**Kick-off: fishing seat box**

Bank anglers sit for up to eight hours on ground that is rarely flat. They want a fishing seat box: a cushioned seat on adjustable legs, with small tackle stored beneath it and a footplate in front. We plan 2,000 a year at a factory cost of no more than £190 each.

**People and loads**
- Anglers weigh up to 130 kg.
- When they get up, one foot may put 800 N anywhere on the footplate's tread, or each foot 500 N, at its furthest setting.
- The seat is 420 to 530 mm above the tread.
- The footplate's distance adjusts by at least 300 mm.

**Ground**
- Every leg adjusts on its own by at least 250 mm.
- On the water side, the feet must reach 600 mm below the ground under the seat.
- Each foot settles on a local slope of 20 degrees in any direction.
- All settings are made with cold, wet hands, without tools and with no more than 4 N m.

**Tackle**
- Small tackle is reached while seated, through storage that opens by at least 250 mm.
- Our existing bait case, 400 mm wide, 350 mm long and 200 mm high, is held under the seat.
- Anglers' accessories clamp to 36 mm round uprights. Offer at least 250 mm of free upright on level ground, with the seat at its lowest.
- Keepnets need a 3/8 inch BSF socket at the water side.
- The butt of a pole, up to 45 mm across, rests at the front of the seat.

**Carrying**
- It hangs from one shoulder, weighs no more than 17.5 kg empty, and packs into a floor space of 800 x 820 mm.

**Environment**
- Rain, mud, sunlight and brackish water, from -5 to 35 °C.

We are a light metal fabricator with our own plastics moulding. We have no furnace for heat treatment, and tooling must pay for itself within three years.

---

**What the bank does to the loads**

A 130 kg angler weighs 1,275 N. I design for 1,500 N, to cover sitting down hard. On uneven ground two diagonal legs may carry everything, so each leg and clamp must hold 750 N. The footplate's worst case is 800 N beside one edge, at full reach.

**Six legs, because the footplate cannot hang**

Four legs under the seat would be cheaper, with the footplate sliding out as a cantilever. Fully out, the furthest slat is 360 mm beyond the guides. There 800 N makes 288 N m, or 220 MPa in one 25 x 25 x 2 mm side bar (section modulus 1,308 mm³). The footplate therefore gets two legs of its own.

The bar now spans 487 mm from the guide's mouth to the front leg. The worst slat is 240 mm along it: 800 x 240 x 247 / 487 = 97 N m, or 74 MPa. That point is a weld, and we cannot heat-treat afterwards. With a safety factor of 1.25, welded 6063-T6 may carry only about 52 MPa beside a seam and 6061-T6 about 92, so the side bars are 6061-T6.

**Reaching down to the water**

With a plain leg, 600 mm of adjustment would put its top about 770 mm above level ground, 140 mm higher than the seat and beside the angler's knees. The front legs are telescopic instead. A 30 mm inner tube slides 340 mm out of the 36 mm leg, and the leg slides 359 mm in its clamp. An 80 mm plastic sleeve guides the inner tube and meets the collar at full extension.

All legs are 36 mm across, so they double as the uprights for accessories. They are anodised aluminium. The same tubes in steel would add about 3.1 kg to a 16.0 kg box and break the mass limit.

**Holding a leg by hand**

A screw pressing straight on the leg is simplest, but its tip would mark the face that accessories clamp to. I wrap a stainless band round the leg instead and draw it with an M8 knob, which pulls the leg against two bushes. At 3 N m the bolt pulls 3 / (0.2 x 0.008) = 1,875 N. With friction of 0.2 on both sides that holds 2 x 0.2 x 1,875 N = 750 N. That only equals the load, so mud or a slack knob could drop the angler. Before release each leg and each telescope needs a stop that holds without friction, clears the inner tube and its sleeve inside a front leg and leaves the tubes strong enough.

The cost target decides the clamp's shape. The body is alike above and below, so one mould serves all six positions, 12,000 a year. All three beams share one 64 x 35 mm extrusion for the same reason.

The telescopic legs lock with a wing screw. Its saddle spreads the push over the inner tube.

**An open bay under the seat**

The bait case needs a clear way in from the end. Stacking the seat straight on the chassis would leave no bay and put the seat only about 240 mm above the slats. Something must raise it by 232 mm.

Four posts of 20 mm tube would carry the load, but each would stand on 80 mm of softened seam. I use an X of 60 x 20 mm tube on each side. Its arms are 60 mm deep against fore-and-aft pushes, and each mitred foot has about 210 mm of seam. The price is more sawing and welding. The bay is 430 mm wide, and a thumb screw on each side holds the case on a perforated deck.

Where the cross beam overhangs the side rail, 750 N on an 85 mm lever gives about 14 MPa, well under 52.

**Tackle without standing up**

One deep box with a lid would make the angler get up for every hook. I stack a 40 mm tray and a 68 mm housing whose drawer opens sideways. Eight identical sliding latches hold the two tiers. With two latches drawn the seat hinges up to reach the tray, and webbing stays hold it.

The sitter's weight goes through 15 mm plywood to four columns in the housing, so the drawer stays free. In the middle of the 300 mm span, 1,500 N bends the board at about 10 MPa. Birch plywood breaks at about 40 MPa, less when wet, so that grade must be specified.

**Making it at 2,000 a year**

- **Frames:** stock tube and extrusions are sawn, drilled, TIG welded in jigs and powder coated. Closed tubes need vent holes. Plastics go on after coating.
- **Deck:** punched and folded aluminium sheet.
- **Clamps, feet, stems, knobs and latches:** moulded in glass-filled nylon, with draft and cored lumps.
- **Tray, housing, drawer and pole cup:** moulded in ASA for sunlight.
- **Sliding liners and shoes:** moulded acetal.
- **Bands and strap eyes:** stainless strip and sheet, blanked and bent.
- **Keepnet socket:** turned brass, pressed into an aluminium post.
- **Cushion:** moulded foam on routed plywood, under a sewn vinyl cover.

Bolts, rivets, thumb screws, spirit levels, piping, hooks and the strap adjuster are bought.

**Order of assembly**

1. Weld and coat the chassis with its X supports, and the footplate.
2. Fit the strap eyes, catch rails, levels and liners.
3. Slide the footplate in from the front. Rivet the shoes on its rear ends, where they can no longer pass the liners, then fit the stops and lock screws.
4. Fit the clamps, then push each leg up through its clamp.
5. Latch on the tray. Build the drawer housing with its cushion and cup, and latch it on top.
6. Pack the strap, which hooks to four eyes on the side rails.

**Check against the brief**

The model below still lacks the leg stops, and can't be released until it has them.

- **Cost, £190, and tooling payback:** not costed; both must be worked out before release. Shared mouldings, one beam section and stock tube serve it.
- **130 kg angler:** **missed at the legs**, whose clamps hold 1,500 N with nothing to spare. To be tested on the cushion: by calculation the board and cross beams hold 1,500 N in the middle of it. The pole cup needs a load test too, because its mouth stands about 10 mm above the cushion. I estimate that walls of 3.5 mm would bear only about 750 N. They are 5.5 mm thick, and bending strength grows with the square of that: 750 x (5.5 / 3.5)² = 1,850 N.
- **800 N on the footplate:** met by calculation, 74 MPa against about 92. With 500 N on each of two slats it is less.
- **Seat above tread:** met, 473 mm.
- **Footplate travel:** met, 342 mm.
- **Leg adjustment:** met, 404 mm at the seat; 359 mm in the front clamps plus 340 mm of telescope.
- **Reach at the water side:** met, 697 mm with the seat 628 mm above its own ground. Stiffness at that length is to be tested.
- **Foot tilt:** met, at least 25 degrees every way, once the footplate is drawn out 5 mm. Fully in, neighbouring soles that both tip up toward each other can touch from about 7 degrees: each reaches up to 74 mm from its leg, and the legs stand 145 mm apart. The inward stops must therefore move 5 mm forward, which leaves 337 mm of travel.
- **Hand torque:** to be tested. The clamps need 3 N m. The wing screws need about 2.4 N m for the 590 N that a foot on the furthest slat can put on a front leg.
- **Storage opening:** met, 282 mm.
- **Bait case:** met. The bay is 430 mm wide, 396 mm long and 232 mm high.
- **Free upright:** met, about 315 mm at the seat.
- **Keepnet thread:** met, 3/8 inch BSF.
- **Pole butt:** met. The cup is 54 mm high inside at its mouth and 46 mm at the back.
- **Carrying from one shoulder:** to be tested with the strap on its four eyes.
- **Mass:** met, 16.0 kg against 17.5 kg. The missing leg stops may add 1.5 kg at most.
- **Packed floor space:** met, about 745 x 780 mm over the feet.
- **Weather:** to be tested in rain, mud and sunlight from -5 to 35 °C, and in brackish water, where stainless steel and brass touch aluminium. Rims overlap to shed rain, but nothing is sealed.

Two weak spots remain. The front collars meet their clamps early, so on level ground the seat goes no lower than about 627 mm. The other is very soft mud, where a foot that sinks can tip the angler. Feet only 94 mm across the sides would stand on about 7,900 mm², so each has a round sole 140 mm across, with 15,400 mm². Its rim bends at about 6 MPa under 750 N. It can't be wider, because with the footplate in, neighbouring legs stand only 145 mm apart. Whether it is wide enough must be tested on such mud before release.

design.py (build123d, millimetres) builds the pieces and their assembly, and ends with product, the parts list, where each made piece names the folder of its shop programs. Its other words: bodies: what moves as one, the first standing still; joins: how the copies of a body hold; joints: a tree, each at 0 in the pose drawn; stops: copies that meet at the end of a range; followers: pushed along until they touch; order: each copy with the way it comes from, and how far; show: about six seconds of the product at work; beside: lies by the product; slings: cloth or cord fast to two bodies; seat: steadied by a rider; limbs: a latch, tab or flap that bends as part of its piece; carries: the load of its use; yearly: how many are made in a year; spec: the ratings, loads, sizes and flows of such a product. Part 1 of 2:

FILE: design.py
"""Fishing seat box on an X-frame, with a sliding footplate, six legs and a carrying strap."""
from functools import cache
from math import cos, hypot, pi, radians, sin, sqrt, tan

from build123d import *


UP = (Align.CENTER, Align.CENTER, Align.MIN)
DOWN = (Align.CENTER, Align.CENTER, Align.MAX)
SIDES = (-1, 1)
DRAFT, BORE_DRAFT = 1, 0.6
SQUEEZE, BOND = 0.8, 0.3  # on the diameter: interference of the soft caps' ribs, and play of bonded seats
VENT = 4  # in closed tubes that are welded
DRAIN_X, DRAIN_H = 15, 6  # in the long arms: off their middle, and above the rail's seam

# Chassis
MID_X, FRONT_X, LEG_Y = 460, 830, 320  # the rear legs stand at x = 0
SEAT_X = MID_X / 2
BEAM_W, BEAM_H, BEAM_R, BEAM_Z, WALL = 64, 35, 3, 180, 2  # walls of tubes
BEAM_GROOVES, GROOVE_W, GROOVE_DEPTH = (-19, -11, 11, 19), 3, 0.5
DECK_Z = BEAM_Z + BEAM_H / 2
TUBE, TUBE_R, THIN_WALL = 20, 1, 1.5
FRAME_Y = 225  # middle of rails, X supports and upper side bars
BAY_L, BAY_W = MID_X - BEAM_W, 2 * FRAME_Y - TUBE
DECK_T, DECK_DROP, DECK_HOLE, DECK_PITCH, DECK_HOLES = 2, 4, 6, 11, (32, 36)
DECK_BEND, DECK_FLANGE = 3, 22  # folded down against the rails
DECK_FLAT = BAY_W / 2 - DECK_T - DECK_BEND
ARM_W, CROSS_Z, WINDOW, WINDOW_R = 60, 330, 20, 3
TOP_Z, TOP_L = 430, 310
TOP_X = (TOP_L - TUBE) / 2
ARM_UP, ARM_DOWN = (TOP_Z - CROSS_Z) * sqrt(2), (CROSS_Z - DECK_Z) * sqrt(2)
BAY_BAR_T, BAY_BAR_H = 8, 24
BAY_BAR_L = 2 * (CROSS_Z - DECK_Z - BAY_BAR_H / 2) - ARM_W * sqrt(2)
EYE_X, EYE_T, EYE_W, EYE_BASE, EYE_EAR, EYE_ANGLE, EYE_RIVETS = 146, 3, 50, 10, 48, 35, 34
EYE_BEND_Y, EYE_TIP_R, EYE_CORNER, EYE_WINDOW, EYE_WINDOW_R = 14, 8, 4, [(-14, 12), (14, 12), (0, EYE_EAR)], 3
RIVET, SMALL_RIVET, RIVET_PLAY = 4, 3.2, 0.1
LEVEL_SCREWS = 62

# Footplate and its guides
GUIDE_Y, GUIDE_W, GUIDE_T, GUIDE_FROM, GUIDE_TO = 240, 25, 4, -BEAM_W / 2, MID_X
BAR, BAR_L, LINER_T, LINER_L, PLAY, SIDE_PLAY = 25, 585, 2.5, 130, 0.5, 1  # inside the guides
GUIDE_H = BAR + 2 * (PLAY + LINER_T + GUIDE_T)
GUIDE_Z = BEAM_Z - BEAM_H / 2 - GUIDE_H / 2
BAR_Y, BAR_Z = GUIDE_Y - GUIDE_T - LINER_T - SIDE_PLAY - BAR / 2, GUIDE_Z - PLAY
BAR_END = FRONT_X - BEAM_W / 2 - BAR_L
PLATE_Z = BAR_Z + BAR / 2 - BEAM_H / 2
SLAT_W, SLAT_L, SLAT_X, SLAT_PITCH, SLATS = 50, 2 * BAR_Y - BAR, 703, 120, 4
LOCK_X, LOCK_D, LOCK_L, LOCK_SCREW_L, LOCK_PLATE_T = 358, 20, 10, 20, 3
PEG, PEG_X = 8, (390, 445)  # the liner's pegs in the guide
SHOE_T, SHOE_PLUG, SHOE_RIVET_X = 4, 24, 12
STOP_X, STOP_NUT = -20, 8  # M5 bolt and nut that end the inward travel
PLATE_OUT, PLATE_IN = GUIDE_TO - LINER_L - BAR_END, BAR_END - SHOE_T - STOP_X - STOP_NUT / 2
POST_D, POST_L, POST_HEAD, POST_HEAD_H = 14, 70, 20, 15
SOCKET_D, SOCKET_L, BSF, BSF_PITCH = 13, 13, 9.525, 1.27  # keepnet thread 3/8 inch BSF, 20 threads an inch
POST_BORE, POST_BORE_DEPTH, SOCKET_PRESS = 10, 22, 0.05
THUMB_L, RIVET_NUT_HOLE = 30, 9

# Leg clamps
LEG_D, LEG_WALL, LEG_L, SHORT_LEG_L = 36, 1.5, 474, 442  # 36 mm: the standard leg for seat box accessories
CLAMP_R, CLAMP_H, CLAMP_WALL, CLAMP_BORE = 36, 44, 3, 41.6
BEAM_SEAT, SLEEVE_END, CLAMP_RIVET_Y = 24, 46, 32  # from the leg's axis
BEAM_L = 2 * (LEG_Y - BEAM_SEAT)
THRUST_X, THRUST_W, SLOT_H, STUD_HOLE = 37.5, 22, 13.8, 8.5
BUSH_BORE, BUSH_T, BUSH_L, BOSS_D, BOSS_H = 36.5, 2.5, 14, 51, 4.5
CLAMP_TOP = CLAMP_H / 2 + BUSH_T + BOSS_H
BAND_T, BAND_W, BAND_R, BAND_ANGLE, BAND_END = 1.5, 13, 18.2, 24, 23  # its ends close in at this angle
DRAW_X, DRAW_T = 25, 10
DRAW_W = 2 * (BAND_R - DRAW_X * sin(radians(BAND_ANGLE))) / cos(radians(BAND_ANGLE))
NUT_AF, NUT_H, KNOB_BOLT_L, WING_BOLT_L, BOLT_HEAD, WASHER_T = 13, 6.8, 25, 20, 5.3, 1.6  # M8
KNOB_D, KNOB_L, KNOB_WALL, KNOB_FLOOR, KNOB_BORE, KNOB_FLUTES = 46, 54, 3, 6, 16, 8
CAP_H, CAP_RIB, CAP_RIBS = 4, 3.5, 4

# Feet and telescopic legs
BALL_D, BALL_Z, BALL_FLATS, NECK_D, LEG_Z = 24, 24, 19, 15, 50
BALL_WEB, BALL_EYE, BALL_FLARE = 4, 6, 30
FOOT_PIN, FOOT_SWIVEL = 5, 26  # a foot swivels so many degrees across its pin
CUP_D, CUP_DEPTH, PLUG_L = 42, 12, 20
FOOT_CORNER, FOOT_SIDE, FOOT_H, FOOT_WALL, FOOT_CHEEKS = 41, 47, 31, 3, 32
SOLE_R, SOLE_T = 70, 3.5  # clears the next foot, 145 mm away with the footplate in
INNER_D, INNER_WALL, INNER_L, SLEEVE_D, SLEEVE_WALL, SLEEVE_L, STROKE = 30, 2, 452, 32.5, 1.1, 80, 340
COLLAR_D, COLLAR_H, COLLAR_SOCKET, WING_Z, WING_BOSS, WING_BOSS_D = 46, 57, 25, 68, 36, 22
NUT_WALL = 5.5  # takes the thrust of the collar's nut
SHORT_LEG_Z, COLLAR_NUT_X = LEG_Z + COLLAR_H - COLLAR_SOCKET, WING_BOSS - NUT_WALL - NUT_H
SADDLE_R, SADDLE_W, SADDLE_L, SADDLE_X = 18.2, 15, 20, 21.2  # under the wing bolt
WING_SPAN, WING_L, WING_T, WING_HUB, WING_FLOOR = 40, 30, 5, 21, 3

# Seat stack
TIER_X, TIER_Y, TIER_WALL, TIER_FLOOR, TIER_PARTING = 160, 205, 3, 2.5, 20  # half sizes
RAIL_H, TRAY_H, HOUSING_H = 14, 40, 68
TRAY_Z = TOP_Z + TUBE + RAIL_H
HOUSING_Z = TRAY_Z + TRAY_H
CORNER_L, CORNER_W, CORNER_STEP = 34, 42, 1
BLOCK_T, BLOCK_H, BLOCK_WALL = 9.5, 32, 2.5
PIN_X, PIN_Z, PIN_D = TIER_X + 4.5, 6, 4
LUG_Y, LUG_W, LUG_T, LUG_EYE, NOTCH_H = 179, 10, 8, 4.6, 11
RIB_Y = LUG_Y + LUG_W / 2 + 0.5  # the rib beside the lug, in which the latch runs
LATCH_T, LATCH_H, LATCH_STROKE, LATCH_EAR = 4, 26, 7, 8
PIP_Z, BARB_Z, SPRING_T, CATCH = 7, 11, 2.5, 1.1  # the latch's two spring arms, above its pin
RAIL_RIVET_X, RAIL_WELL = 142, 21  # the catch rails' rivets
RAIL_Y = TIER_Y - CORNER_W / 2
SEAT_SCREW_X, SEAT_SCREW_Y, COLUMN_W = 142, 150, 15
DRAWER_W, DRAWER_BACK, DRAWER_Z, DRAWER_TOP, DRAWER_WALL, DRAWER_LUG = 268.6, 198, 4, 50.5, 2.2, 3
DRAWER_OUT = 2 * SEAT_SCREW_Y - COLUMN_W - DRAWER_LUG
FRONT_W, FRONT_CUT, FRONT_CUT_Z, GRIP_Z, GRIP_L, GRIP_R, DIMPLE_X = 310, 222, 53.5, 33, 172, 19, 101
SPRUE_X, SPRUE_D, LIP_H = 24, 8, 2.5  # pad for the sprue and rain lip underneath
TONGUE_Y, TONGUE_Z, TONGUE_W, TONGUE_SLOT, TONGUE_PIP = COLUMN_W / 2 + 3 - SEAT_SCREW_Y, 6.5, 20, 2.5, 1.8  # the drawer's detents
STAY_X, STAY_Y, STAY_W, STAY_END, STAY_HOLE, STAY_BOSS, STAY_BOSS_H, SEAT_OPEN = 143, 130, 20, 9, 4.5, 9.5, 14.5, 92  # the seat's stays
BOARD_T, CUSHION_X, CUSHION_Y, CUSHION_H, CUSHION_R = 15, 155, 198, 55, 20  # board and foam
COVER_T, TUCK, COVER_HOLE, PIPING, WELT = 1, 22, 6, 5, 2.5
BOARD_Z = HOUSING_H - BOARD_T
HOOD_W, HOOD_H, HOOD_L, HOOD_WALL, HOOD_RIM, HOOD_FLANGE, HOOD_RIVETS, HOOD_RIVET_Z = 132, 65, 85, 5.5, 3.5, 17, 58, 57
HOOD_X = TIER_X - CORNER_STEP - (HOUSING_H - TIER_PARTING) * tan(radians(BORE_DRAFT))
NOTCH_W, NOTCH_X, NOTCH_R = HOOD_W + 1, TIER_X - HOOD_L - 3, 5
RELIEF_L, PILOT, BOARD_R = 14, 3, 3  # in the board

# Strap. A fold is (run before it, angle, inner radius, skew)
WEB_W, WEB_T, STRAP_AT, STRAP_HEADING, FORK_SKEW = 38, 1.5, (1100, -106), 123, -12
STRAP_LAP, STRAP_TAIL = 30, 60
STRAP_FOLDS = [(54 + STRAP_LAP, 114, 16, 2), (41, 44, 114, 3), (181, 202, 17, 25), (66, -203, 77, 0), (13, 199, 9, -23), (283, 180, 3, 0), (235, 180, 1.5, 0)]
PAD_FOLD, LOOP_FOLD, ADJUSTER_FOLD = 3, 5, 6
FORK_FOLDS, FORK_TAIL = [(40, -180, WEB_T, -47), (190, -200, 1.9, 0), (10.1, 20, 1.9, 0)], 18
PAD_T, PAD_W, PAD_NARROW, PAD_WIDEST = 4, 100, 54, 0.7  # widest at this share of its length
PATCH_W, PATCH_ANGLE = 82, 28


# ---- Chassis and footplate

def box_tube(w, h, length, wall=WALL):
    """Along z from 0."""
    with BuildPart() as tube:
        with BuildSketch():
            RectangleRounded(w, h, TUBE_R)
            Rectangle(w - 2 * wall, h - 2 * wall, mode=Mode.SUBTRACT)
        extrude(amount=length)
    return tube.part


def round_tube(d, wall, length):
    with BuildPart() as tube:
        Cylinder(d / 2, length, align=UP)
        Hole(d / 2 - wall)
    return tube.part


def mitred_tube(w, wall, length, start, end):
    """w wide and TUBE thick, along z from 0, its ends cut at these angles."""
    with BuildPart() as tube:
        with Locations((0, 0, -w)):
            add(box_tube(w, TUBE, length + 2 * w, wall))
        for z, mitre, keep in ((0, start, Keep.TOP), (length, end, Keep.BOTTOM)):
            split(bisect_by=Plane((0, 0, z), z_dir=(-tan(radians(mitre)), 0, 1)), keep=keep)
    return tube.part


def drilled(blank, holes):
    """holes: (mouth, direction, diameter, depth)."""
    with BuildPart() as piece:
        add(blank)
        for mouth, way, d, depth in holes:
            with Locations(Plane(mouth, z_dir=way).offset(-1)):
                Cylinder(d / 2, depth + 1, align=UP, mode=Mode.SUBTRACT)
    return piece.part


def slab(x0, x1, y0, y1, z0, z1, taper=BORE_DRAFT):
    """A block that has these sizes at z0 and narrows toward z1."""
    with BuildPart() as block:
        with BuildSketch(Plane.XY.offset(z0)):
            with Locations(((x0 + x1) / 2, (y0 + y1) / 2)):
                Rectangle(x1 - x0, y1 - y0)
        extrude(amount=z1 - z0, taper=taper)
    return block.part


def beam_outline():
    """Corners (x, y, radius) of the extrusion and of its hollow."""
    x, y = BEAM_W / 2, BEAM_H / 2
    grooves = [(g + dx, y - dy, 0) for g in BEAM_GROOVES for dx, dy in ((-GROOVE_W / 2, 0), (-GROOVE_W / 4, GROOVE_DEPTH), (GROOVE_W / 4, GROOVE_DEPTH), (GROOVE_W / 2, 0))]
    outer = [(x, -y, BEAM_R), (-x, -y, BEAM_R), (-x, y, BEAM_R), *grooves, (x, y, BEAM_R)][::-1]
    return outer, [(i * (x - WALL), j * (y - WALL), BEAM_R - WALL) for i, j in ((1, 1), (-1, 1), (-1, -1), (1, -1))]


def guide_outline():
    x, y, t = -GUIDE_W, GUIDE_H / 2, GUIDE_T
    return [(0, -y, 1), (0, y, 1), (x, y, 0.5), (x, y - t, 0.5), (-t, y - t, 0), (-t, t - y, 0), (x, t - y, 0.5), (x, -y, 0.5)]


def extrusion(length, outer, hollow=()):
    with BuildPart() as bar:
        with BuildSketch() as section:
            for corners, mode in ((outer, Mode.ADD), (hollow, Mode.SUBTRACT))[:1 + bool(hollow)]:
                Polygon(*[c[:2] for c in corners], align=None, mode=mode)
                for x, y, r in corners:
                    if r:
                        fillet(section.vertices().sort_by_distance((x, y, 0))[0], r)
        extrude(amount=length)
    return bar.part


BEAM_HOLES = [((s * BEAM_W / 2, 0, z), (-s, 0, 0), RIVET + RIVET_PLAY, 2 * WALL) for s in SIDES for z in (CLAMP_RIVET_Y - BEAM_SEAT, BEAM_L - CLAMP_RIVET_Y + BEAM_SEAT)]
KEEPNET_HOLES = [((0, BEAM_H / 2, BEAM_L / 2), (0, -1, 0), POST_D + 0.2, BEAM_H), ((BEAM_W / 2, 0, BEAM_L / 2), (-1, 0, 0), RIVET_NUT_HOLE, 2 * WALL)]
EYE_Z = BEAM_H / 2 - EYE_BEND_Y
RAIL_HOLES = [((TUBE / 2, EYE_Z, BAY_L / 2 + i * EYE_X + j * EYE_RIVETS / 2), (-1, 0, 0), RIVET + RIVET_PLAY, 2 * WALL) for i in SIDES for j in SIDES]
GUIDE_HOLES = [((0, 0, x - GUIDE_FROM), (-1, 0, 0), d, 2 * GUIDE_T) for x, d in ((STOP_X, 5.5), (LOCK_X, STUD_HOLE), *((x, PEG) for x in PEG_X))]
TOP_W = 2 * FRAME_Y
TOP_BAR_HOLES = [((x, TUBE / 2, FRAME_Y + s * y), (0, -1, 0), d, 2 * WALL) for s in SIDES for x, y, d in ((RAIL_RIVET_X - TOP_X, RAIL_Y, RIVET + RIVET_PLAY), (0, LEVEL_SCREWS / 2, 2.3))]
TOP_END_HOLES = [((0, TUBE / 2, (TOP_L - TUBE + s * LEVEL_SCREWS) / 2), (0, -1, 0), 2.3, 2 * WALL) for s in SIDES]
BAR_HOLES = [((-BAR / 2, 0, SHOE_RIVET_X), (1, 0, 0), SMALL_RIVET + RIVET_PLAY, 2 * WALL)]
SHOE_HOLES = [((WALL - BAR / 2, 0, SHOE_RIVET_X), (1, 0, 0), SMALL_RIVET + RIVET_PLAY, 3 * WALL)]
SLAT_HOLES = [((0, -TUBE / 2, SLAT_L / 2), (0, 1, 0), VENT, 2 * WALL)]
ARM_HOLES = [((0, TUBE / 2, ARM_W / 2), (0, -1, 0), VENT, 2 * WALL)]
DRAIN_HOLES = [((DRAIN_X, -TUBE / 2, DRAIN_X + DRAIN_H * sqrt(2)), (0, 1, 0), VENT, 2 * WALL)]


def make_cross_beam():
    return drilled(extrusion(BEAM_L, *beam_outline()), BEAM_HOLES)


def make_front_beam():
    return drilled(make_cross_beam(), KEEPNET_HOLES)


def make_side_rail():
    return drilled(box_tube(TUBE, BEAM_H, BAY_L), RAIL_HOLES)


def make_guide():
    return drilled(extrusion(GUIDE_TO - GUIDE_FROM, guide_outline()), GUIDE_HOLES)


def make_long_arm():
    """The unbroken diagonal of an X, with the square window at the crossing. Water that gets in there drains at its foot."""
    with BuildPart() as arm:
        add(mitred_tube(ARM_W, THIN_WALL, ARM_DOWN + ARM_UP, 45, 45))
        with BuildSketch(Plane.XZ):
            with Locations((0, ARM_DOWN)):
                RectangleRounded(WINDOW, WINDOW, WINDOW_R, rotation=45)  # round corners
        extrude(amount=TUBE, both=True, mode=Mode.SUBTRACT)
    return drilled(arm.part, DRAIN_HOLES)


def make_upper_arm():
    return drilled(mitred_tube(ARM_W, THIN_WALL, ARM_UP - ARM_W / 2, 0, 45), ARM_HOLES)


def make_lower_arm():
    return drilled(mitred_tube(ARM_W, THIN_WALL, ARM_DOWN - ARM_W / 2, 0, 45), ARM_HOLES)


def make_top_bar():
    return drilled(mitred_tube(TUBE, WALL, TOP_W, -45, 45), TOP_BAR_HOLES)


def make_top_end():
    return drilled(mitred_tube(TUBE, WALL, TOP_L - TUBE, -45, 45), TOP_END_HOLES)


def make_bay_bar():
    """Carries the screw that holds a stacking case in the bay."""
    with BuildPart() as bar:
        with BuildSketch():
            Trapezoid(BAY_BAR_L + BAY_BAR_H, BAY_BAR_H, 45)
            Circle(6 / 2, mode=Mode.SUBTRACT)  # M6
        extrude(amount=BAY_BAR_T / 2, both=True)
    return bar.part


def make_deck():
    with BuildPart() as deck:
        holes = [place * Wire.make_circle(DECK_HOLE / 2) for place in GridLocations(DECK_PITCH, DECK_PITCH, *DECK_HOLES)]
        extrude(Face(Wire.make_rect(BAY_L, 2 * DECK_FLAT), holes), DECK_T, dir=(0, 0, 1), clean=False)
        with BuildSketch(Plane.YZ):
            with BuildLine():
                for s in SIDES:
                    bend = JernArc((s * DECK_FLAT, DECK_T / 2), (s, 0), DECK_BEND + DECK_T / 2, -s * 90)
                    Line(bend @ 1, bend @ 1 + (0, -DECK_FLANGE))
            trace(line_width=DECK_T)
        extrude(amount=BAY_L / 2, both=True, clean=False)
    return deck.part


def make_side_bar():
    return drilled(box_tube(BAR, BAR, BAR_L), BAR_HOLES)


def make_slat():
    return drilled(box_tube(SLAT_W, TUBE, SLAT_L, THIN_WALL), SLAT_HOLES)


def make_lock_boss():
    with BuildPart() as boss:
        Cylinder(LOCK_D / 2, LOCK_L, align=UP)
        chamfer(boss.edges().sort_by(Axis.Z)[-1], 1)
        Hole(8 / 2)  # M8
    return boss.part


def make_liner():
    """A U that lines the mouth of a guide; its back lies on z = 0."""
    with BuildPart() as liner:
        with BuildSketch(Plane.XY.offset(GUIDE_T - GUIDE_W)):
            Rectangle(LINER_L, GUIDE_H - 2 * GUIDE_T)
        extrude(amount=GUIDE_W - GUIDE_T, taper=BORE_DRAFT)
        with BuildSketch(Plane.XY.offset(-LINER_T)):
            Rectangle(2 * LINER_L, BAR + 2 * PLAY)
        extrude(amount=-GUIDE_W, taper=-BORE_DRAFT, mode=Mode.SUBTRACT)
        with Locations(*[(x - GUIDE_TO + LINER_L / 2, 0) for x in PEG_X]):
            Cylinder(PEG / 2 - 0.1, GUIDE_T, align=UP)
            Hole(PEG / 2 - 2)
        with BuildSketch():  # the lock plate's window
            with Locations((LOCK_X - GUIDE_TO + LINER_L / 2, 0)):
                Rectangle(BAR + PLAY, BAR + PLAY)
        extrude(amount=-LINER_T, mode=Mode.SUBTRACT)
    return liner.part


def make_lock_plate():
    """Spreads the lock screw's push to the side bar's corners."""
    with BuildPart() as plate:
        Box(BAR, LOCK_PLATE_T, BAR, align=UP)
    return plate.part


def shoe_moulding():
    """Plugs the rear end of a side bar, runs in the guide and meets the stops."""
    plug = BAR - 2 * WALL - PLAY
    with BuildPart() as shoe:
        with BuildSketch():
            with Locations((LINER_T / 2, 0)):
                RectangleRounded(BAR + LINER_T, BAR + 2 * LINER_T, 2)
        extrude(amount=-SHOE_T, taper=BORE_DRAFT)
        with BuildSketch():
            RectangleRounded(plug, plug, 2)
        extrude(amount=SHOE_PLUG, taper=BORE_DRAFT)
        with BuildSketch(Plane.XY.offset(SHOE_PLUG)):
            RectangleRounded(plug - 6, plug - 6, 1)
        extrude(amount=-SHOE_PLUG - 1, taper=BORE_DRAFT, mode=Mode.SUBTRACT)
    return shoe.part


def make_shoe():
    return drilled(shoe_moulding(), SHOE_HOLES)


def eye_ear():
    """The flat ear, from the end of the bend at y = 0."""
    with BuildSketch() as ear:
        with BuildLine():
            Line((-EYE_W / 2, 0), (EYE_W / 2, 0))
            CenterArc((0, EYE_EAR - EYE_TIP_R), EYE_TIP_R, 0, 180)
        make_hull()
        with BuildSketch(mode=Mode.SUBTRACT) as window:
            Polygon(*EYE_WINDOW, align=None)
            fillet(window.vertices(), EYE_WINDOW_R)
    return ear.sketch


def make_strap_eye():
    with BuildPart() as eye:
        with BuildSketch() as base:
            with Locations((0, -EYE_BASE)):
                Rectangle(EYE_W, EYE_BASE + EYE_BEND_Y, align=(Align.CENTER, Align.MIN))
            fillet(base.vertices().group_by(Axis.Y)[0], EYE_CORNER)
            with GridLocations(EYE_RIVETS, 0, 2, 1):
                Circle((RIVET + RIVET_PLAY) / 2, mode=Mode.SUBTRACT)
        extrude(amount=EYE_T)
        bend = Axis((0, EYE_BEND_Y, 2 * EYE_T), (1, 0, 0))
        revolve(eye.faces().sort_by(Axis.Y)[-1], bend, EYE_ANGLE)
        extrude((Pos(0, EYE_BEND_Y) * eye_ear()).rotate(bend, EYE_ANGLE), EYE_T)
    return eye.part

def make_keepnet_post():
    with BuildPart() as post:
        Cylinder(POST_D / 2, POST_L, align=DOWN)
        Cylinder(POST_HEAD / 2, POST_HEAD_H, align=UP)
        chamfer(post.edges().group_by(Axis.Z)[0] + post.edges().group_by(Axis.Z)[-1], 1)
        with Locations((0, 0, POST_HEAD_H)):
            CounterBoreHole(POST_BORE / 2, SOCKET_D / 2, SOCKET_L, POST_BORE_DEPTH)
    return post.part


def make_keepnet_socket():
    with BuildPart() as socket:
        Cylinder((SOCKET_D + SOCKET_PRESS) / 2, SOCKET_L, align=UP)  # knurled
        chamfer(socket.edges().filter_by(GeomType.CIRCLE), 0.5)
        Hole(BSF / 2)
    return socket.part


# ---- Leg clamps: the leg stands on z, the beam leaves toward +y, the knob toward +x

def clamp_outline(inset=0):
    with BuildSketch() as outline:
        with Locations((0, -CLAMP_R + inset)):
            Rectangle(2 * (CLAMP_R - inset), CLAMP_R + SLEEVE_END - 2 * inset, align=(Align.CENTER, Align.MIN))
        fillet(outline.vertices().group_by(Axis.Y)[0], CLAMP_R - inset - 0.5)
        fillet(outline.vertices().group_by(Axis.Y)[-1], 1.5)
    return outline.sketch

@cache
def clamp_slot():
    """The band's room, open toward -y."""
    with BuildPart() as slot:
        with BuildSketch(Plane.XZ.offset(CLAMP_WALL - BEAM_SEAT)):
            Rectangle(2 * (CLAMP_R - CLAMP_WALL), SLOT_H)
        extrude(amount=3 * CLAMP_R, taper=-BORE_DRAFT)
        with BuildPart():  # breaks through both sides in front of the knob's pad
            with BuildSketch(Plane.XZ.offset(CLAMP_WALL - BEAM_SEAT)):
                Rectangle(3 * CLAMP_R, SLOT_H)
            extrude(amount=3 * CLAMP_R, taper=-BORE_DRAFT)
            split(bisect_by=Plane.XZ.offset(THRUST_W / 2), keep=Keep.TOP)
    return slot.part


CLAMP_HOLES = [((THRUST_X, 0, 0), (-1, 0, 0), STUD_HOLE, 8), *(((s * CLAMP_R, CLAMP_RIVET_Y, 0), (-s, 0, 0), RIVET + RIVET_PLAY, 6) for s in SIDES)]


def clamp_moulding():
    """Alike above and below, so that one moulding serves both hands."""
    with BuildPart() as body:
        with BuildSketch():
            add(clamp_outline())
            with Locations((THRUST_X - 5, 0)):
                RectangleRounded(10, THRUST_W, 1)
        extrude(amount=CLAMP_H / 2, taper=DRAFT)
        with BuildSketch(Plane.XY.offset(CLAMP_H / 2)):  # pockets
            add(clamp_outline(CLAMP_WALL))
            split(bisect_by=Plane.XZ.offset(CLAMP_WALL - BEAM_SEAT), keep=Keep.TOP)
            Circle(CLAMP_BORE / 2 + CLAMP_WALL, mode=Mode.SUBTRACT)
            for angle in (0, 60, 120):
                Rectangle(3 * CLAMP_R, 2.5, rotation=angle, mode=Mode.SUBTRACT)
            Rectangle(28, SLEEVE_END, align=(Align.CENTER, Align.MIN), mode=Mode.SUBTRACT)
        extrude(amount=(SLOT_H - CLAMP_H) / 2 + CLAMP_WALL + 0.5, taper=DRAFT, mode=Mode.SUBTRACT)
        with BuildSketch(Plane.XY.offset(CLAMP_H / 2)):
            Circle(CLAMP_BORE / 2)
        extrude(amount=-CLAMP_H / 2, taper=BORE_DRAFT, mode=Mode.SUBTRACT)
        mirror(about=Plane.XY)
        add(clamp_slot(), mode=Mode.SUBTRACT)
        with BuildSketch(Plane.XZ.offset(-BEAM_SEAT)):
            RectangleRounded(BEAM_W + 0.5, BEAM_H + 0.4, BEAM_R)
        extrude(amount=-SLEEVE_END, taper=-BORE_DRAFT, mode=Mode.SUBTRACT)
    return body.part


def make_clamp_body():
    return drilled(clamp_moulding(), CLAMP_HOLES)


def make_clamp_bush():
    """Covers the clamp body and guides the leg."""
    with BuildPart() as bush:
        extrude(clamp_outline(0.5), BUSH_T, taper=2)
        with Locations((0, 0, BUSH_T)):
            Cone(BOSS_D / 2, BOSS_D / 2 - 3, BOSS_H, align=UP)
        fillet(bush.edges().group_by(Axis.Z)[-1], 1.5)
        with BuildSketch():
            Circle((CLAMP_BORE - BOND) / 2)
        extrude(amount=-BUSH_L, taper=BORE_DRAFT)
        with BuildSketch(Plane.XY.offset(BUSH_T + BOSS_H)):
            Circle(BUSH_BORE / 2)
        extrude(amount=-CLAMP_H, taper=-0.5, mode=Mode.SUBTRACT)
    return bush.part


def make_band():
    """Wraps the leg; its ends are welded to the draw block."""
    with BuildPart() as band:
        with BuildSketch():
            with BuildLine():
                wrap = CenterArc((0, 0), BAND_R + BAND_T / 2, 90 - BAND_ANGLE, 180 + 2 * BAND_ANGLE)
                for end, way in ((0, -1), (1, 1)):
                    Line(wrap @ end, wrap @ end + wrap % end * way * BAND_END)
            trace(line_width=BAND_T)
        extrude(amount=BAND_W / 2, both=True)
    return band.part


def make_draw_block():
    """The knob's bolt draws it, and so the band, toward +x."""
    with BuildPart() as block:
        with BuildSketch():
            with Locations((DRAW_X, 0)):
                Trapezoid(DRAW_W + DRAW_T * tan(radians(BAND_ANGLE)), DRAW_T, 90 - BAND_ANGLE, rotation=-90)
        extrude(amount=BAND_W / 2, both=True)
        with Locations(Plane.YZ.offset(DRAW_X)):
            Hole(8 / 2)  # M8
    return block.part


def make_knob():
    """A fluted shell on a boss that bears on z = 0 and is moulded over the head of an M8 bolt."""
    with BuildPart() as knob:
        with BuildSketch(Plane.XY.offset(1)):
            Circle(KNOB_D / 2)
        extrude(amount=KNOB_L - 1, taper=1.5)
        fillet(knob.edges().sort_by(Axis.Z)[-1], 10)
        with PolarLocations(KNOB_D / 2 + 4.6, KNOB_FLUTES):
            with Locations(Location((0, 0, 12), (0, -1.5, 0))):
                Cylinder(6, KNOB_L, align=UP, mode=Mode.SUBTRACT)
        with BuildPart(mode=Mode.SUBTRACT) as room:
            with BuildSketch(Plane.XY.offset(1)):
                Circle(KNOB_D / 2 - KNOB_WALL - 0.6)
            extrude(amount=KNOB_L - 1 - KNOB_WALL, taper=1.5)
            fillet(room.edges().sort_by(Axis.Z)[-1], 6)
        with BuildSketch():
            Circle(KNOB_BORE / 2 + 2.2)
        extrude(amount=KNOB_L - 1, taper=-BORE_DRAFT)
        with BuildSketch(Plane.XY.offset(KNOB_L)):
            Circle(KNOB_BORE / 2)
        extrude(amount=KNOB_FLOOR + BOLT_HEAD + KNOB_WALL - KNOB_L, taper=0.5, mode=Mode.SUBTRACT)
        with Locations((0, 0, KNOB_FLOOR)):
            add(hex_bolt(KNOB_BOLT_L), mode=Mode.SUBTRACT)
    return knob.part


def plug_cap(d, h, bore, ribs):
    """A round head on z = 0 and a hollow, ribbed plug below it."""
    r, depth = (bore + SQUEEZE) / 2, ribs * CAP_RIB
    plug = [(r - dr, -k * CAP_RIB - dz) for k in range(ribs) for dr, dz in ((0.6, 0), (0, 0.8), (0, 2.4))]
    with BuildPart() as cap:
        with BuildSketch(Plane.XZ) as half:
            Polygon((0, h), (d / 2 - 0.1, h), (d / 2, 0), (r, 0), *plug[1:], (r - 0.8, -depth), (r - 2.6, -depth), (r - 2.8, 0), (0, 0), align=None)
            fillet(half.vertices().sort_by(Axis.X)[-2], 0.6 * h)
        revolve(axis=Axis.Z)
    return cap.part


def make_knob_cap():
    return plug_cap(KNOB_BORE + 3, 1.5, KNOB_BORE, 1)


def make_top_cap():
    """A little under the leg's size, so that it passes through a clamp."""
    return plug_cap(LEG_D - 0.5, CAP_H, LEG_D - 2 * LEG_WALL, CAP_RIBS)


# ---- Legs and feet

def make_leg():
    return round_tube(LEG_D, LEG_WALL, LEG_L)


def make_front_leg():
    return round_tube(LEG_D, LEG_WALL, SHORT_LEG_L)


def make_inner_tube():
    return round_tube(INNER_D, INNER_WALL, INNER_L)


def make_stop_sleeve():
    """Guides the inner tube in the leg, and meets the collar at full extension."""
    return round_tube(SLEEVE_D, SLEEVE_WALL, SLEEVE_L)


def ball_stem(top):
    """A ball about the origin, pinned along y; top: the outline (r, z) above its neck, from outside to inside."""
    with BuildPart() as stem:
        with BuildSketch(Plane.XZ) as outline:
            Polygon((0, 0), (NECK_D / 2, 0), (NECK_D / 2, 20), *top, (4.2, top[-1][1]), (4, 10), (0, 10), align=None)
        revolve(axis=Axis.Z)
        with BuildPart():
            Sphere(BALL_D / 2)
            Box(BALL_D, BALL_FLATS, BALL_D, mode=Mode.INTERSECT)
            with Locations((0, 0, 10)):
                Cylinder(4, BALL_D, align=UP, mode=Mode.SUBTRACT)
        with Locations(Plane.XZ.offset(BALL_WEB / 2), Plane.XZ.reverse().offset(BALL_WEB / 2)):  # cored from both sides
            Cone(7.2, 7.5, 8, align=UP, mode=Mode.SUBTRACT)
        with Locations(Plane.XZ, Plane.XZ.reverse()):
            Cone(BALL_EYE / 2, BALL_EYE / 2 + BALL_WEB * tan(radians(BALL_FLARE)), BALL_WEB, align=UP, mode=Mode.SUBTRACT)
    return stem.part


def make_cup_stem():
    z, bore = LEG_Z - BALL_Z, (LEG_D + BOND) / 2
    return ball_stem([(CUP_D / 2 - 1, z - 3.5), (CUP_D / 2, z - 2.5), (CUP_D / 2, z + CUP_DEPTH), (bore + 0.6, z + CUP_DEPTH), (bore + 0.12, z + CUP_DEPTH - 1), (bore, z), (8, z), (4.6, z - 2)])


def make_plug_stem():
    z, plug = LEG_Z - BALL_Z, (INNER_D - BOND) / 2 - INNER_WALL
    return ball_stem([(INNER_D / 2 + 3, z - 3), (INNER_D / 2 + 3, z - 0.8), (INNER_D / 2, z), (plug, z), (plug, z + PLUG_L - 1), (plug - 0.6, z + PLUG_L), (plug - 3, z + PLUG_L), (plug - 3.4, z), (4.6, z - 2)])


def foot_outline(z, corner, side):
    """A square with bulging sides."""
    with BuildSketch(Plane.XY.offset(z)) as outline:
        with BuildLine():
            for turn in range(0, 360, 90):
                ThreePointArc(*[Vector(p).rotate(Axis.Z, turn) for p in ((corner, -corner), (side, 0), (corner, corner))])
        make_face()
    return outline.sketch


def foot_socket(grow):
    """The ball's seat, the notch that the neck tips into and the recesses for the pin's heads."""
    with BuildPart() as socket:
        with Locations((0, 0, BALL_Z)):
            Sphere(BALL_D / 2 + 0.2 + grow, rotation=(0, 0, 180))
            Cone(BALL_D / 2 + 0.2 + grow, BALL_D / 2 + 1 + grow, 15, align=UP, rotation=(0, 0, 180))
        with BuildSketch(Plane.YZ) as notch:
            with Locations((0, BALL_Z - 8 - grow)):
                Trapezoid(18 + 2 * grow, 25, 88, rotation=180, align=(Align.CENTER, Align.MAX))
            fillet(notch.vertices().group_by(Axis.Y)[0], 7.5 + grow)
        extrude(amount=FOOT_SIDE)
        with BuildSketch(Plane.XY.offset(BALL_Z - 5 - grow)):
            with GridLocations(0, FOOT_CHEEKS + 20 - 0.2, 1, 2):
                RectangleRounded(10 + 2 * grow, 20 + 2 * grow, 1 + grow)
        extrude(amount=16, taper=-DRAFT)
    return socket.part


FOOT_HOLES = [((0, -FOOT_CHEEKS / 2, BALL_Z), (0, 1, 0), FOOT_PIN + RIVET_PLAY, FOOT_CHEEKS)]


def foot_moulding():
    with BuildPart() as foot:
        loft([foot_outline(0, FOOT_CORNER - 1, FOOT_SIDE), foot_outline(FOOT_WALL, FOOT_CORNER - 1.1, FOOT_SIDE - 0.1), foot_outline(FOOT_H, 13, 15.5)], ruled=True)
        Cone(SOLE_R, SOLE_R - 0.1, SOLE_T, align=UP)  # the round sole
        for turn in (45, -45):  # ribs down the corners
            for z, length, w in ((0, 119, 6), (4, 118, 5.8), (FOOT_H + 2, 40, 4)):
                with BuildSketch(Plane.XY.offset(z)):
                    SlotOverall(length, w, rotation=turn)
            loft(ruled=True)
        with BuildPart(mode=Mode.SUBTRACT):  # hollow and ribbed underneath
            loft([foot_outline(0, FOOT_CORNER - 3.5, FOOT_SIDE - 2.5), foot_outline(BALL_Z + 2, 14, 16)], ruled=True)
            add(foot_socket(FOOT_WALL - 0.5), mode=Mode.SUBTRACT)
            with BuildSketch():
                for turn in (45, -45):
                    Rectangle(3 * FOOT_SIDE, 2.4, rotation=turn)
            extrude(amount=FOOT_H, taper=-DRAFT, mode=Mode.SUBTRACT)
        add(foot_socket(0), mode=Mode.SUBTRACT)
    return foot.part


def make_mud_foot():
    return drilled(foot_moulding(), FOOT_HOLES)


def make_collar():
    """About the wing screw, which comes from +x through a trapped M8 nut."""
    low, shoulder = LEG_Z - WING_Z, SHORT_LEG_Z - WING_Z
    with BuildPart() as collar:
        for height in (low, shoulder + COLLAR_SOCKET):
            with BuildSketch():
                Circle(COLLAR_D / 2)
            extrude(amount=height, taper=DRAFT)
        with Locations(Plane.YZ):
            Cylinder(WING_BOSS_D / 2, WING_BOSS, align=UP)
        with BuildSketch(Plane.XY.offset(shoulder)):
            Circle((LEG_D + BOND) / 2)
        extrude(amount=COLLAR_SOCKET, taper=-BORE_DRAFT, mode=Mode.SUBTRACT)
        with BuildSketch(Plane.XY.offset(shoulder - 3.5)):  # ribs guide the inner tube; the far two are a vee
            Circle(COLLAR_D / 2 - 4)
            with Locations(*[Rot(0, 0, s * angle) * Pos(COLLAR_D / 2, 0) for s in SIDES for angle in (50, 120)]):
                Rectangle(COLLAR_D - INNER_D - 0.3, 3.5, mode=Mode.SUBTRACT)
        extrude(amount=low - shoulder, taper=-BORE_DRAFT, mode=Mode.SUBTRACT)
        with Locations((0, 0, shoulder)):
            Hole(INNER_D / 2 + 0.5, 3.5)
        with BuildPart(mode=Mode.SUBTRACT):  # the nut's slot, open below
            half = NUT_AF / 2 + 0.1
            add(slab(COLLAR_NUT_X - 0.2, COLLAR_NUT_X + NUT_H, -half, half, half / cos(radians(30)), low, -BORE_DRAFT))
            for s in SIDES:
                split(bisect_by=Plane.XY.rotated((s * 30, 0, 0)).offset(half), keep=Keep.BOTTOM)
    return drilled(collar.part, COLLAR_HOLES)


COLLAR_HOLES = [((WING_BOSS, 0, 0), (-1, 0, 0), STUD_HOLE, WING_BOSS - 10)]


def make_saddle():
    """Spreads the wing bolt's push over the inner tube; its spigot stays in the bolt's hole."""
    with BuildPart() as saddle:
        with BuildSketch(Plane.YZ.offset(SADDLE_R)):
            Rectangle(SADDLE_W, SADDLE_L)
        extrude(amount=-SADDLE_R / 2, taper=DRAFT)
        Cylinder(SADDLE_R, SADDLE_L, rotation=(0, 0, 180), mode=Mode.INTERSECT)
        with Locations(Plane.YZ.offset(INNER_D / 2)):
            Cone(4.05, 3.95, SADDLE_X - INNER_D / 2, align=UP)
        Cylinder(INNER_D / 2, SADDLE_L, rotation=(0, 0, 180), mode=Mode.SUBTRACT)
    return saddle.part


def hex_bolt(length):
    """ISO 4017 M8: the head stands on z = 0."""
    with BuildPart() as bolt:
        with BuildSketch():
            RegularPolygon(NUT_AF / 2, 6, major_radius=False)
        extrude(amount=BOLT_HEAD)
        Cylinder(8 / 2, length, align=DOWN)
    return bolt.part


def make_wing():
    """Moulded over the head of an M8 bolt."""
    with BuildPart() as wing:
        with BuildSketch(Plane.XZ) as hub:
            Polygon((0, -WING_FLOOR), (5, -WING_FLOOR), (WING_HUB / 2 - 1, 0.8 - WING_FLOOR), (WING_HUB / 2, 7), (6, 9), (0, 10.5), align=None)
        revolve(axis=Axis.Z)
        with BuildSketch(Plane.XZ) as blade:
            top = WING_L - WING_FLOOR
            Polygon((-8, 3), (8, 3), (WING_SPAN / 2, 13), (WING_SPAN / 2 - 2, top), (2 - WING_SPAN / 2, top), (-WING_SPAN / 2, 13), align=None)
            fillet(blade.vertices().filter_by(lambda v: v.Y > 3.5), 5)
        extrude(amount=WING_T / 2, both=True, taper=8)
        add(hex_bolt(WING_BOLT_L), mode=Mode.SUBTRACT)
    return wing.part


# ---- Seat stack: every tier has its origin in the middle of its underside

def four(corner):
    """A feature of the corner +x +y, at all four corners."""
    pair = [corner, corner.mirror(Plane.YZ)]
    return pair + [c.mirror(Plane.XZ) for c in pair]


def lug(z0, top):
    """Stands up from z0 into the tier that rests at top, with an eye for that tier's latch."""
    with BuildPart() as post:
        add(slab(PIN_X - LUG_T / 2 - 0.2, PIN_X + LUG_T / 2 + 0.2, LUG_Y - LUG_W / 2 - 0.2, LUG_Y + LUG_W / 2 + 0.2, z0, top + PIN_Z + LUG_T / 2))
        fillet(post.edges().filter_by(Axis.Y).group_by(Axis.Z)[-1], LUG_T / 2 - 0.2)
        add(slab(TIER_X - 2, PIN_X, LUG_Y - LUG_W / 2 + 1, LUG_Y + LUG_W / 2 - 1, z0, top))
        with Locations(Plane((PIN_X, LUG_Y, top + PIN_Z), z_dir=(0, 1, 0))):
            Hole(LUG_EYE / 2)
    return post.part


@cache
def latch_rooms():
    """Inside a corner block: the lug's notch and the hollow behind it, then the latch's pocket, arm slot and pin hole"""
    x0, x1, rib, roof = PIN_X - LATCH_T / 2 - 0.2, PIN_X + LATCH_T / 2 + 0.2, RIB_Y + BLOCK_WALL, BLOCK_H - BLOCK_WALL
    with BuildPart() as below:
        add(slab(TIER_X - 0.3, x1 + 0.2, TIER_Y - CORNER_W + BLOCK_WALL, RIB_Y + 0.2, 0, roof))
        add(slab(TIER_X - 0.3, PIN_X + BLOCK_T, 2 * LUG_Y - RIB_Y, RIB_Y + 0.2, 0, NOTCH_H))
    with BuildPart() as beside:
        with BuildSketch(Plane.XZ.offset(-rib)):
            with Locations((PIN_X, PIN_Z - 3 + LATCH_H / 2)):
                Rectangle(x1 - x0, LATCH_H + 0.4)
                Rectangle(PIN_X - TIER_X, LATCH_H - 4, align=(Align.MAX, Align.CENTER))
        extrude(amount=rib - TIER_Y - 1, taper=-BORE_DRAFT)
        add(slab(x0, x1, RIB_Y - 1, rib, PIN_Z + PIP_Z - 0.3, PIN_Z + BARB_Z + SPRING_T + 0.3, 0))
        with Locations(Plane((PIN_X, rib, PIN_Z), z_dir=(0, -1, 0))):
            Cylinder(PIN_D / 2 + 0.1, BLOCK_WALL + 1, align=UP)
    return below.part, beside.part


def tier(height):
    """Walls, floor, corner pads and latch blocks."""
    x, y = TIER_X - CORNER_STEP, TIER_Y - CORNER_STEP
    with BuildPart() as shell:
        for z in (0, height):
            add(slab(-x, x, -y, y, TIER_PARTING, z))
            add(four(slab(TIER_X - CORNER_L, TIER_X, TIER_Y - CORNER_W, TIER_Y, TIER_PARTING, z)))
        with BuildPart(mode=Mode.PRIVATE) as block:
            for z in (0, BLOCK_H):
                add(slab(x - 1, TIER_X + BLOCK_T, TIER_Y - CORNER_W, TIER_Y, TIER_PARTING, z))
            chamfer(block.edges().filter_by(Axis.Y).group_by(Axis.X)[-3:][0].sort_by(Axis.Z)[0], 1.5)  # clears the rim below as the seat swings
            for dy in (-2.5, 2.5):  # grip ribs
                for z in (-4, 4):
                    add(slab(TIER_X + BLOCK_T - 1, TIER_X + BLOCK_T + 0.6, LUG_Y + dy - 1, LUG_Y + dy + 1, TIER_PARTING, TIER_PARTING + z, 2))
        add(four(block.part))
        with BuildPart(mode=Mode.SUBTRACT) as room:
            inset = TIER_WALL + 0.3
            add(slab(inset - x, x - inset, inset - y, y - inset, TIER_FLOOR, height + 1, -BORE_DRAFT))
            fillet(room.edges().filter_by(lambda e: e.center().Z < height), 1.2)
        for room in latch_rooms():
            add(four(room), mode=Mode.SUBTRACT)
    return shell.part


def lug_core(z0, top):
    return slab(PIN_X - 2, PIN_X + 2, LUG_Y - 3, LUG_Y + 3, z0, top + 1)


def stay_bosses(x):
    with BuildPart() as bosses:
        with Locations(*[(x, s * STAY_Y, 1) for s in SIDES]):
            Cone(STAY_BOSS / 2 + 0.2, STAY_BOSS / 2, STAY_BOSS_H - 1, align=UP)
    return bosses.part


def stay_pilots(x, z, way):
    with BuildPart() as pilots:
        with Locations(*[Plane((x, s * STAY_Y, z), z_dir=(0, 0, way)) for s in SIDES]):
            Cone(1.75, 1.62, 12, align=UP)
    return pilots.part


def make_tray():
    with BuildPart() as tray:
        add(tier(TRAY_H))
        add(four(lug(BLOCK_H - 1, TRAY_H)))
        add(four(lug_core(BLOCK_H - BLOCK_WALL - 1, TRAY_H)), mode=Mode.SUBTRACT)
        add(stay_bosses(0))
        add(stay_pilots(0, STAY_BOSS_H, -1), mode=Mode.SUBTRACT)
    return tray.part


def drawer_way():
    half = FRONT_W / 2 + 0.6
    return slab(-half, half, -TIER_Y - 10, 10 - TIER_Y, TIER_FLOOR, HOUSING_H + 1, -BORE_DRAFT)


def housing_moulding():
    """The drawer's tier; four hollow columns carry the seat board and stop the drawer."""
    x0, y0, y1, top = SEAT_SCREW_X - COLUMN_W / 2, SEAT_SCREW_Y - COLUMN_W / 2, SEAT_SCREW_Y + COLUMN_W / 2, BOARD_Z - COVER_T
    with BuildPart() as housing:
        add(tier(HOUSING_H))
        with BuildPart(mode=Mode.PRIVATE) as roof:  # sheds rain off a latch block
            with BuildSketch(Plane.XZ.offset(1 - TIER_Y)):
                Polygon((TIER_X - 1, BLOCK_H), (TIER_X + BLOCK_T - 0.5, BLOCK_H), (TIER_X - 1, BLOCK_H + 8), align=None)
            extrude(amount=CORNER_W - 2)
        add(four(roof.part))
        with BuildPart(mode=Mode.PRIVATE) as loft_space:  # cores the roof out
            for y, length, taper in ((TIER_Y - CORNER_W + BLOCK_WALL + 0.4, 18, 0), (RIB_Y + BLOCK_WALL, 19, -BORE_DRAFT)):
                with BuildSketch(Plane.XZ.offset(-y)):
                    Polygon((TIER_X + 0.1, BLOCK_H - 6), (PIN_X + 1, BLOCK_H - 6), (PIN_X + 1, BLOCK_H - 1), (TIER_X + 0.2, BLOCK_H + 3.5), align=None)
                extrude(amount=-length, taper=taper)
        add(four(loft_space.part), mode=Mode.SUBTRACT)
        add(drawer_way(), mode=Mode.SUBTRACT)
        add(four(slab(x0, TIER_X - 2, y0, y1, 1, top)))
        with GridLocations(2 * SEAT_SCREW_X, 2 * SEAT_SCREW_Y, 2, 2):
            Hole(4.5 / 2)
        runner = slab(DRAWER_W / 2 - 12, DRAWER_W / 2 - 10, -1, DRAWER_BACK, 1, DRAWER_Z)
        kerb = slab(x0, x0 + 2, -1, y0 + 1, 1, DRAWER_Z + 8)
        add(four(runner) + four(kerb))
        with BuildSketch():  # a lip that sheds rain from the tray
            RectangleRounded(2 * TIER_X - 10, 2 * TIER_Y - 10, 3)
            RectangleRounded(2 * TIER_X - 13.6, 2 * TIER_Y - 13.6, 1.5, mode=Mode.SUBTRACT)
            with Locations((SPRUE_X, 0)):
                Circle(SPRUE_D / 2)
        extrude(amount=-LIP_H)
        add(four(slab(x0 + 2, TIER_X - 4.5, y0 + 2, y1 - 2, -LIP_H, top - 3)), mode=Mode.SUBTRACT)
        add(stay_bosses(STAY_X))
        add(stay_pilots(STAY_X, 0, 1), mode=Mode.SUBTRACT)
    return housing.part

HOOD_HOLES = [((HOOD_X, y, HOOD_RIVET_Z), (-1, 0, 0), SMALL_RIVET + RIVET_PLAY, 5) for y in (-HOOD_RIVETS, 0, HOOD_RIVETS)]


def make_drawer_housing():
    return drilled(housing_moulding(), HOOD_HOLES)


def tongue_slots():
    """Free a spring tongue in each side of the drawer."""
    x, ys = DRAWER_W / 2, [TONGUE_Y + s * (TONGUE_W + TONGUE_SLOT) / 2 for s in SIDES]
    return [slab(s * (x - 1) - 2, s * (x - 1) + 2, y - TONGUE_SLOT / 2, y + TONGUE_SLOT / 2, TONGUE_Z, DRAWER_TOP + 1, -BORE_DRAFT) for s in SIDES for y in ys]

def make_drawer():
    x, face = DRAWER_W / 2, -TIER_Y + 0.5
    lug_y = SEAT_SCREW_Y - COLUMN_W / 2
    with BuildPart() as drawer:
        for z, front_z in ((DRAWER_Z, TIER_FLOOR + 0.7), (DRAWER_TOP, HOUSING_H - 1)):
            add(slab(-x, x, face + 1, DRAWER_BACK, GRIP_Z, z))
            add(slab(-FRONT_W / 2, FRONT_W / 2, face, face + 3, GRIP_Z, front_z))
        for s in SIDES:  # the lugs that meet the columns
            for z in (GRIP_Z - 8, GRIP_Z + 8):
                add(slab(s * (x + 2) - 3, s * (x + 2) + 3, lug_y - DRAWER_LUG + 0.3, lug_y + 0.3, GRIP_Z, z))
        add(slab(-FRONT_CUT / 2, FRONT_CUT / 2, face - 1, face + 5, FRONT_CUT_Z, HOUSING_H, -3), mode=Mode.SUBTRACT)
        inset = DRAWER_WALL + 0.5
        with BuildPart(mode=Mode.SUBTRACT):
            add(slab(inset - x, x - inset, face + 3.4, DRAWER_BACK - inset, DRAWER_Z + DRAWER_WALL, DRAWER_TOP, -BORE_DRAFT))
            add(slab(-1.1, 1.1, -TIER_Y, TIER_Y, DRAWER_Z, GRIP_Z + 5), mode=Mode.SUBTRACT)  # dividers
            for y in (-100, 0, 100):
                add(slab(-x, x, y - 1.1, y + 1.1, DRAWER_Z, GRIP_Z + 5), mode=Mode.SUBTRACT)
        with BuildSketch(Plane.XY.offset(GRIP_Z)):  # the hooded grip
            with Locations((0, face + 1)):
                Ellipse(GRIP_L / 2, GRIP_R + 1)
                Ellipse(GRIP_L / 2 - 6, GRIP_R - 1.8, mode=Mode.SUBTRACT)
            split(bisect_by=Plane.XZ.offset(-face - 1.01), keep=Keep.TOP)
        revolve(axis=Axis((0, face + 1.02, GRIP_Z), (-1, 0, 0)), revolution_arc=90)
        with BuildSketch(Plane.XZ.offset(-face - 1.3)):
            with Locations(*[(s * DIMPLE_X, GRIP_Z - 14) for s in SIDES]):
                SlotOverall(20, 11, rotation=90)
        extrude(amount=2, taper=-10, mode=Mode.SUBTRACT)
        add(tongue_slots(), mode=Mode.SUBTRACT)
        with BuildSketch(Plane.XY.offset(GRIP_Z)):  # a pip on each tongue clicks behind a column
            for s in SIDES:
                with Locations(Pos(s * (x - 0.5), TONGUE_Y) * Rot(0, 0, -s * 90)):
                    Trapezoid(9, TONGUE_PIP + 0.5, 35, align=(Align.CENTER, Align.MIN))
        extrude(amount=4, both=True, taper=BORE_DRAFT)
        with Locations((SPRUE_X, 0, DRAWER_Z)):
            Cylinder(SPRUE_D / 2, 1, align=DOWN)
    return drawer.part


def make_catch_rail():
    """Carries the tray on the upper frame, with a lug at each end."""
    y0 = TIER_Y - CORNER_W
    with BuildPart() as rail:
        add(slab(-TIER_X, TIER_X, y0, TIER_Y, -RAIL_H, 0))
        add(four(lug(-RAIL_H, 0))[:2])
        with BuildPart(mode=Mode.SUBTRACT):  # hollow and ribbed underneath
            add(slab(3 - TIER_X, TIER_X - 3, y0 + 3, TIER_Y - 3, -RAIL_H, -3))
            for x in range(-100, 101, 50):
                add(slab(x - 1, x + 1, y0, TIER_Y, -2, -RAIL_H), mode=Mode.SUBTRACT)
            with Locations(*[(s * RAIL_RIVET_X, RAIL_Y, -RAIL_H) for s in SIDES]):
                Cone(RAIL_WELL / 2 + 2.5, RAIL_WELL / 2 + 2.8, RAIL_H, align=UP, mode=Mode.SUBTRACT)
        add(four(lug_core(-RAIL_H, 0))[:2], mode=Mode.SUBTRACT)
        with Locations(*[(s * RAIL_RIVET_X, RAIL_Y, 3 - RAIL_H) for s in SIDES]):
            Cone(RAIL_WELL / 2, RAIL_WELL / 2 + 0.3, RAIL_H - 3, align=UP, mode=Mode.SUBTRACT)
            Hole(RIVET / 2 + RIVET_PLAY)
    return rail.part


def make_latch():
    """Slides along x, with its pin on the x axis and its ear outside x = 0. One arm's pip clicks past the rib; the other's barb is the stop."""
    rib = RIB_Y - TIER_Y
    seat, barb, top = rib + BLOCK_WALL, rib - LATCH_STROKE, BARB_Z + SPRING_T
    with BuildPart() as latch:
        with BuildSketch() as outline:
            with Locations((0, -3)):
                Rectangle(LATCH_EAR, LATCH_H, align=Align.MIN)
            fillet(outline.vertices().group_by(Axis.X)[-1], LATCH_EAR - 1)
            with Locations((seat, -3), (seat, LATCH_H - 9)):
                Rectangle(-seat, 6, align=Align.MIN)
            Polygon((0, PIP_Z), (0, PIP_Z + SPRING_T), (rib - 4, PIP_Z + SPRING_T), (rib - 4, PIP_Z), (rib - 2.4, PIP_Z - CATCH), (rib - 1.6, PIP_Z - CATCH), (rib, PIP_Z), align=None)
            Polygon((0, BARB_Z), (0, top), (barb, top), (barb, top + CATCH), (barb - 1, top + CATCH), (barb - 4, top - 0.6), (barb - 4, BARB_Z), align=None)
        extrude(amount=LATCH_T / 2, both=True)
        with Locations(Plane.YZ.offset(seat)):
            Cylinder(PIN_D / 2 - 0.05, seat - barb - 0.4, align=DOWN)
        chamfer(latch.edges().filter_by(GeomType.CIRCLE).sort_by(Axis.X)[0], 0.8)
        with BuildSketch():  # the thumb's ridge
            with Locations((LATCH_EAR - 3, LATCH_H / 2 - 3)):
                SlotOverall(LATCH_H - 8, 3.5, rotation=90)
        extrude(amount=4.5, both=True, taper=3)
    return latch.part


def stay_runs():
    """Upper run, inner radius and lower run of a stay that is taut when the seat is open."""
    upper = Vector(STAY_X + PIN_X, -PIN_Z - WEB_T / 2).rotate(Axis.Z, SEAT_OPEN)
    length = hypot(upper.X - PIN_X, upper.Y + TRAY_H + PIN_Z - STAY_BOSS_H - WEB_T / 2)
    r = (TRAY_H - STAY_BOSS_H - WEB_T) / 2
    lower = (length - pi * r - STAY_X) / 2
    return lower + STAY_X, r - WEB_T / 2, lower


def make_stay():
    """Webbing, as it lies folded in the tray."""
    upper, r, lower = stay_runs()
    with BuildPart() as stay:
        with BuildSketch(Plane.XZ):
            with BuildLine():
                run = Line((STAY_X + STAY_END, TRAY_H - WEB_T / 2), (STAY_X - upper, TRAY_H - WEB_T / 2))
                fold = JernArc(run @ 1, run % 1, r + WEB_T / 2, 180)
                Line(fold @ 1, fold @ 1 + (lower + STAY_END, 0))
            trace(line_width=WEB_T)
        extrude(amount=STAY_W / 2, both=True)
        with Locations((STAY_X, 0, TRAY_H), (0, 0, STAY_BOSS_H)):
            Hole(STAY_HOLE / 2, 2 * WEB_T)
    return stay.part


def cushion_outline(grow=0):
    """Across the seat, from the underside of the board."""
    with BuildSketch() as outline:
        with Locations((0, -grow)):
            Rectangle(2 * (CUSHION_X + grow), BOARD_T + CUSHION_H + 2 * grow, align=(Align.CENTER, Align.MIN))
        fillet(outline.vertices().group_by(Axis.Y)[-1], CUSHION_R + grow)
        fillet(outline.vertices().group_by(Axis.Y)[0], COVER_T + grow)
    return outline.sketch


def hood_notch(x):
    with BuildPart() as notch:
        with BuildSketch():
            with Locations((x, 0)):
                RectangleRounded(2 * HOOD_L, NOTCH_W, NOTCH_R, align=(Align.MIN, Align.CENTER))
        extrude(amount=2 * CUSHION_H, both=True)
    return notch.part


def make_seat_board():
    with BuildPart() as board:
        with BuildSketch():
            RectangleRounded(2 * (CUSHION_X - COVER_T), 2 * (CUSHION_Y - COVER_T), BOARD_R)
        extrude(amount=BOARD_T)
        add(hood_notch(CUSHION_X - RELIEF_L), mode=Mode.SUBTRACT)  # clears the cup's rivets
        with GridLocations(2 * SEAT_SCREW_X, 2 * SEAT_SCREW_Y, 2, 2):
            Hole(PILOT / 2)
    return board.part
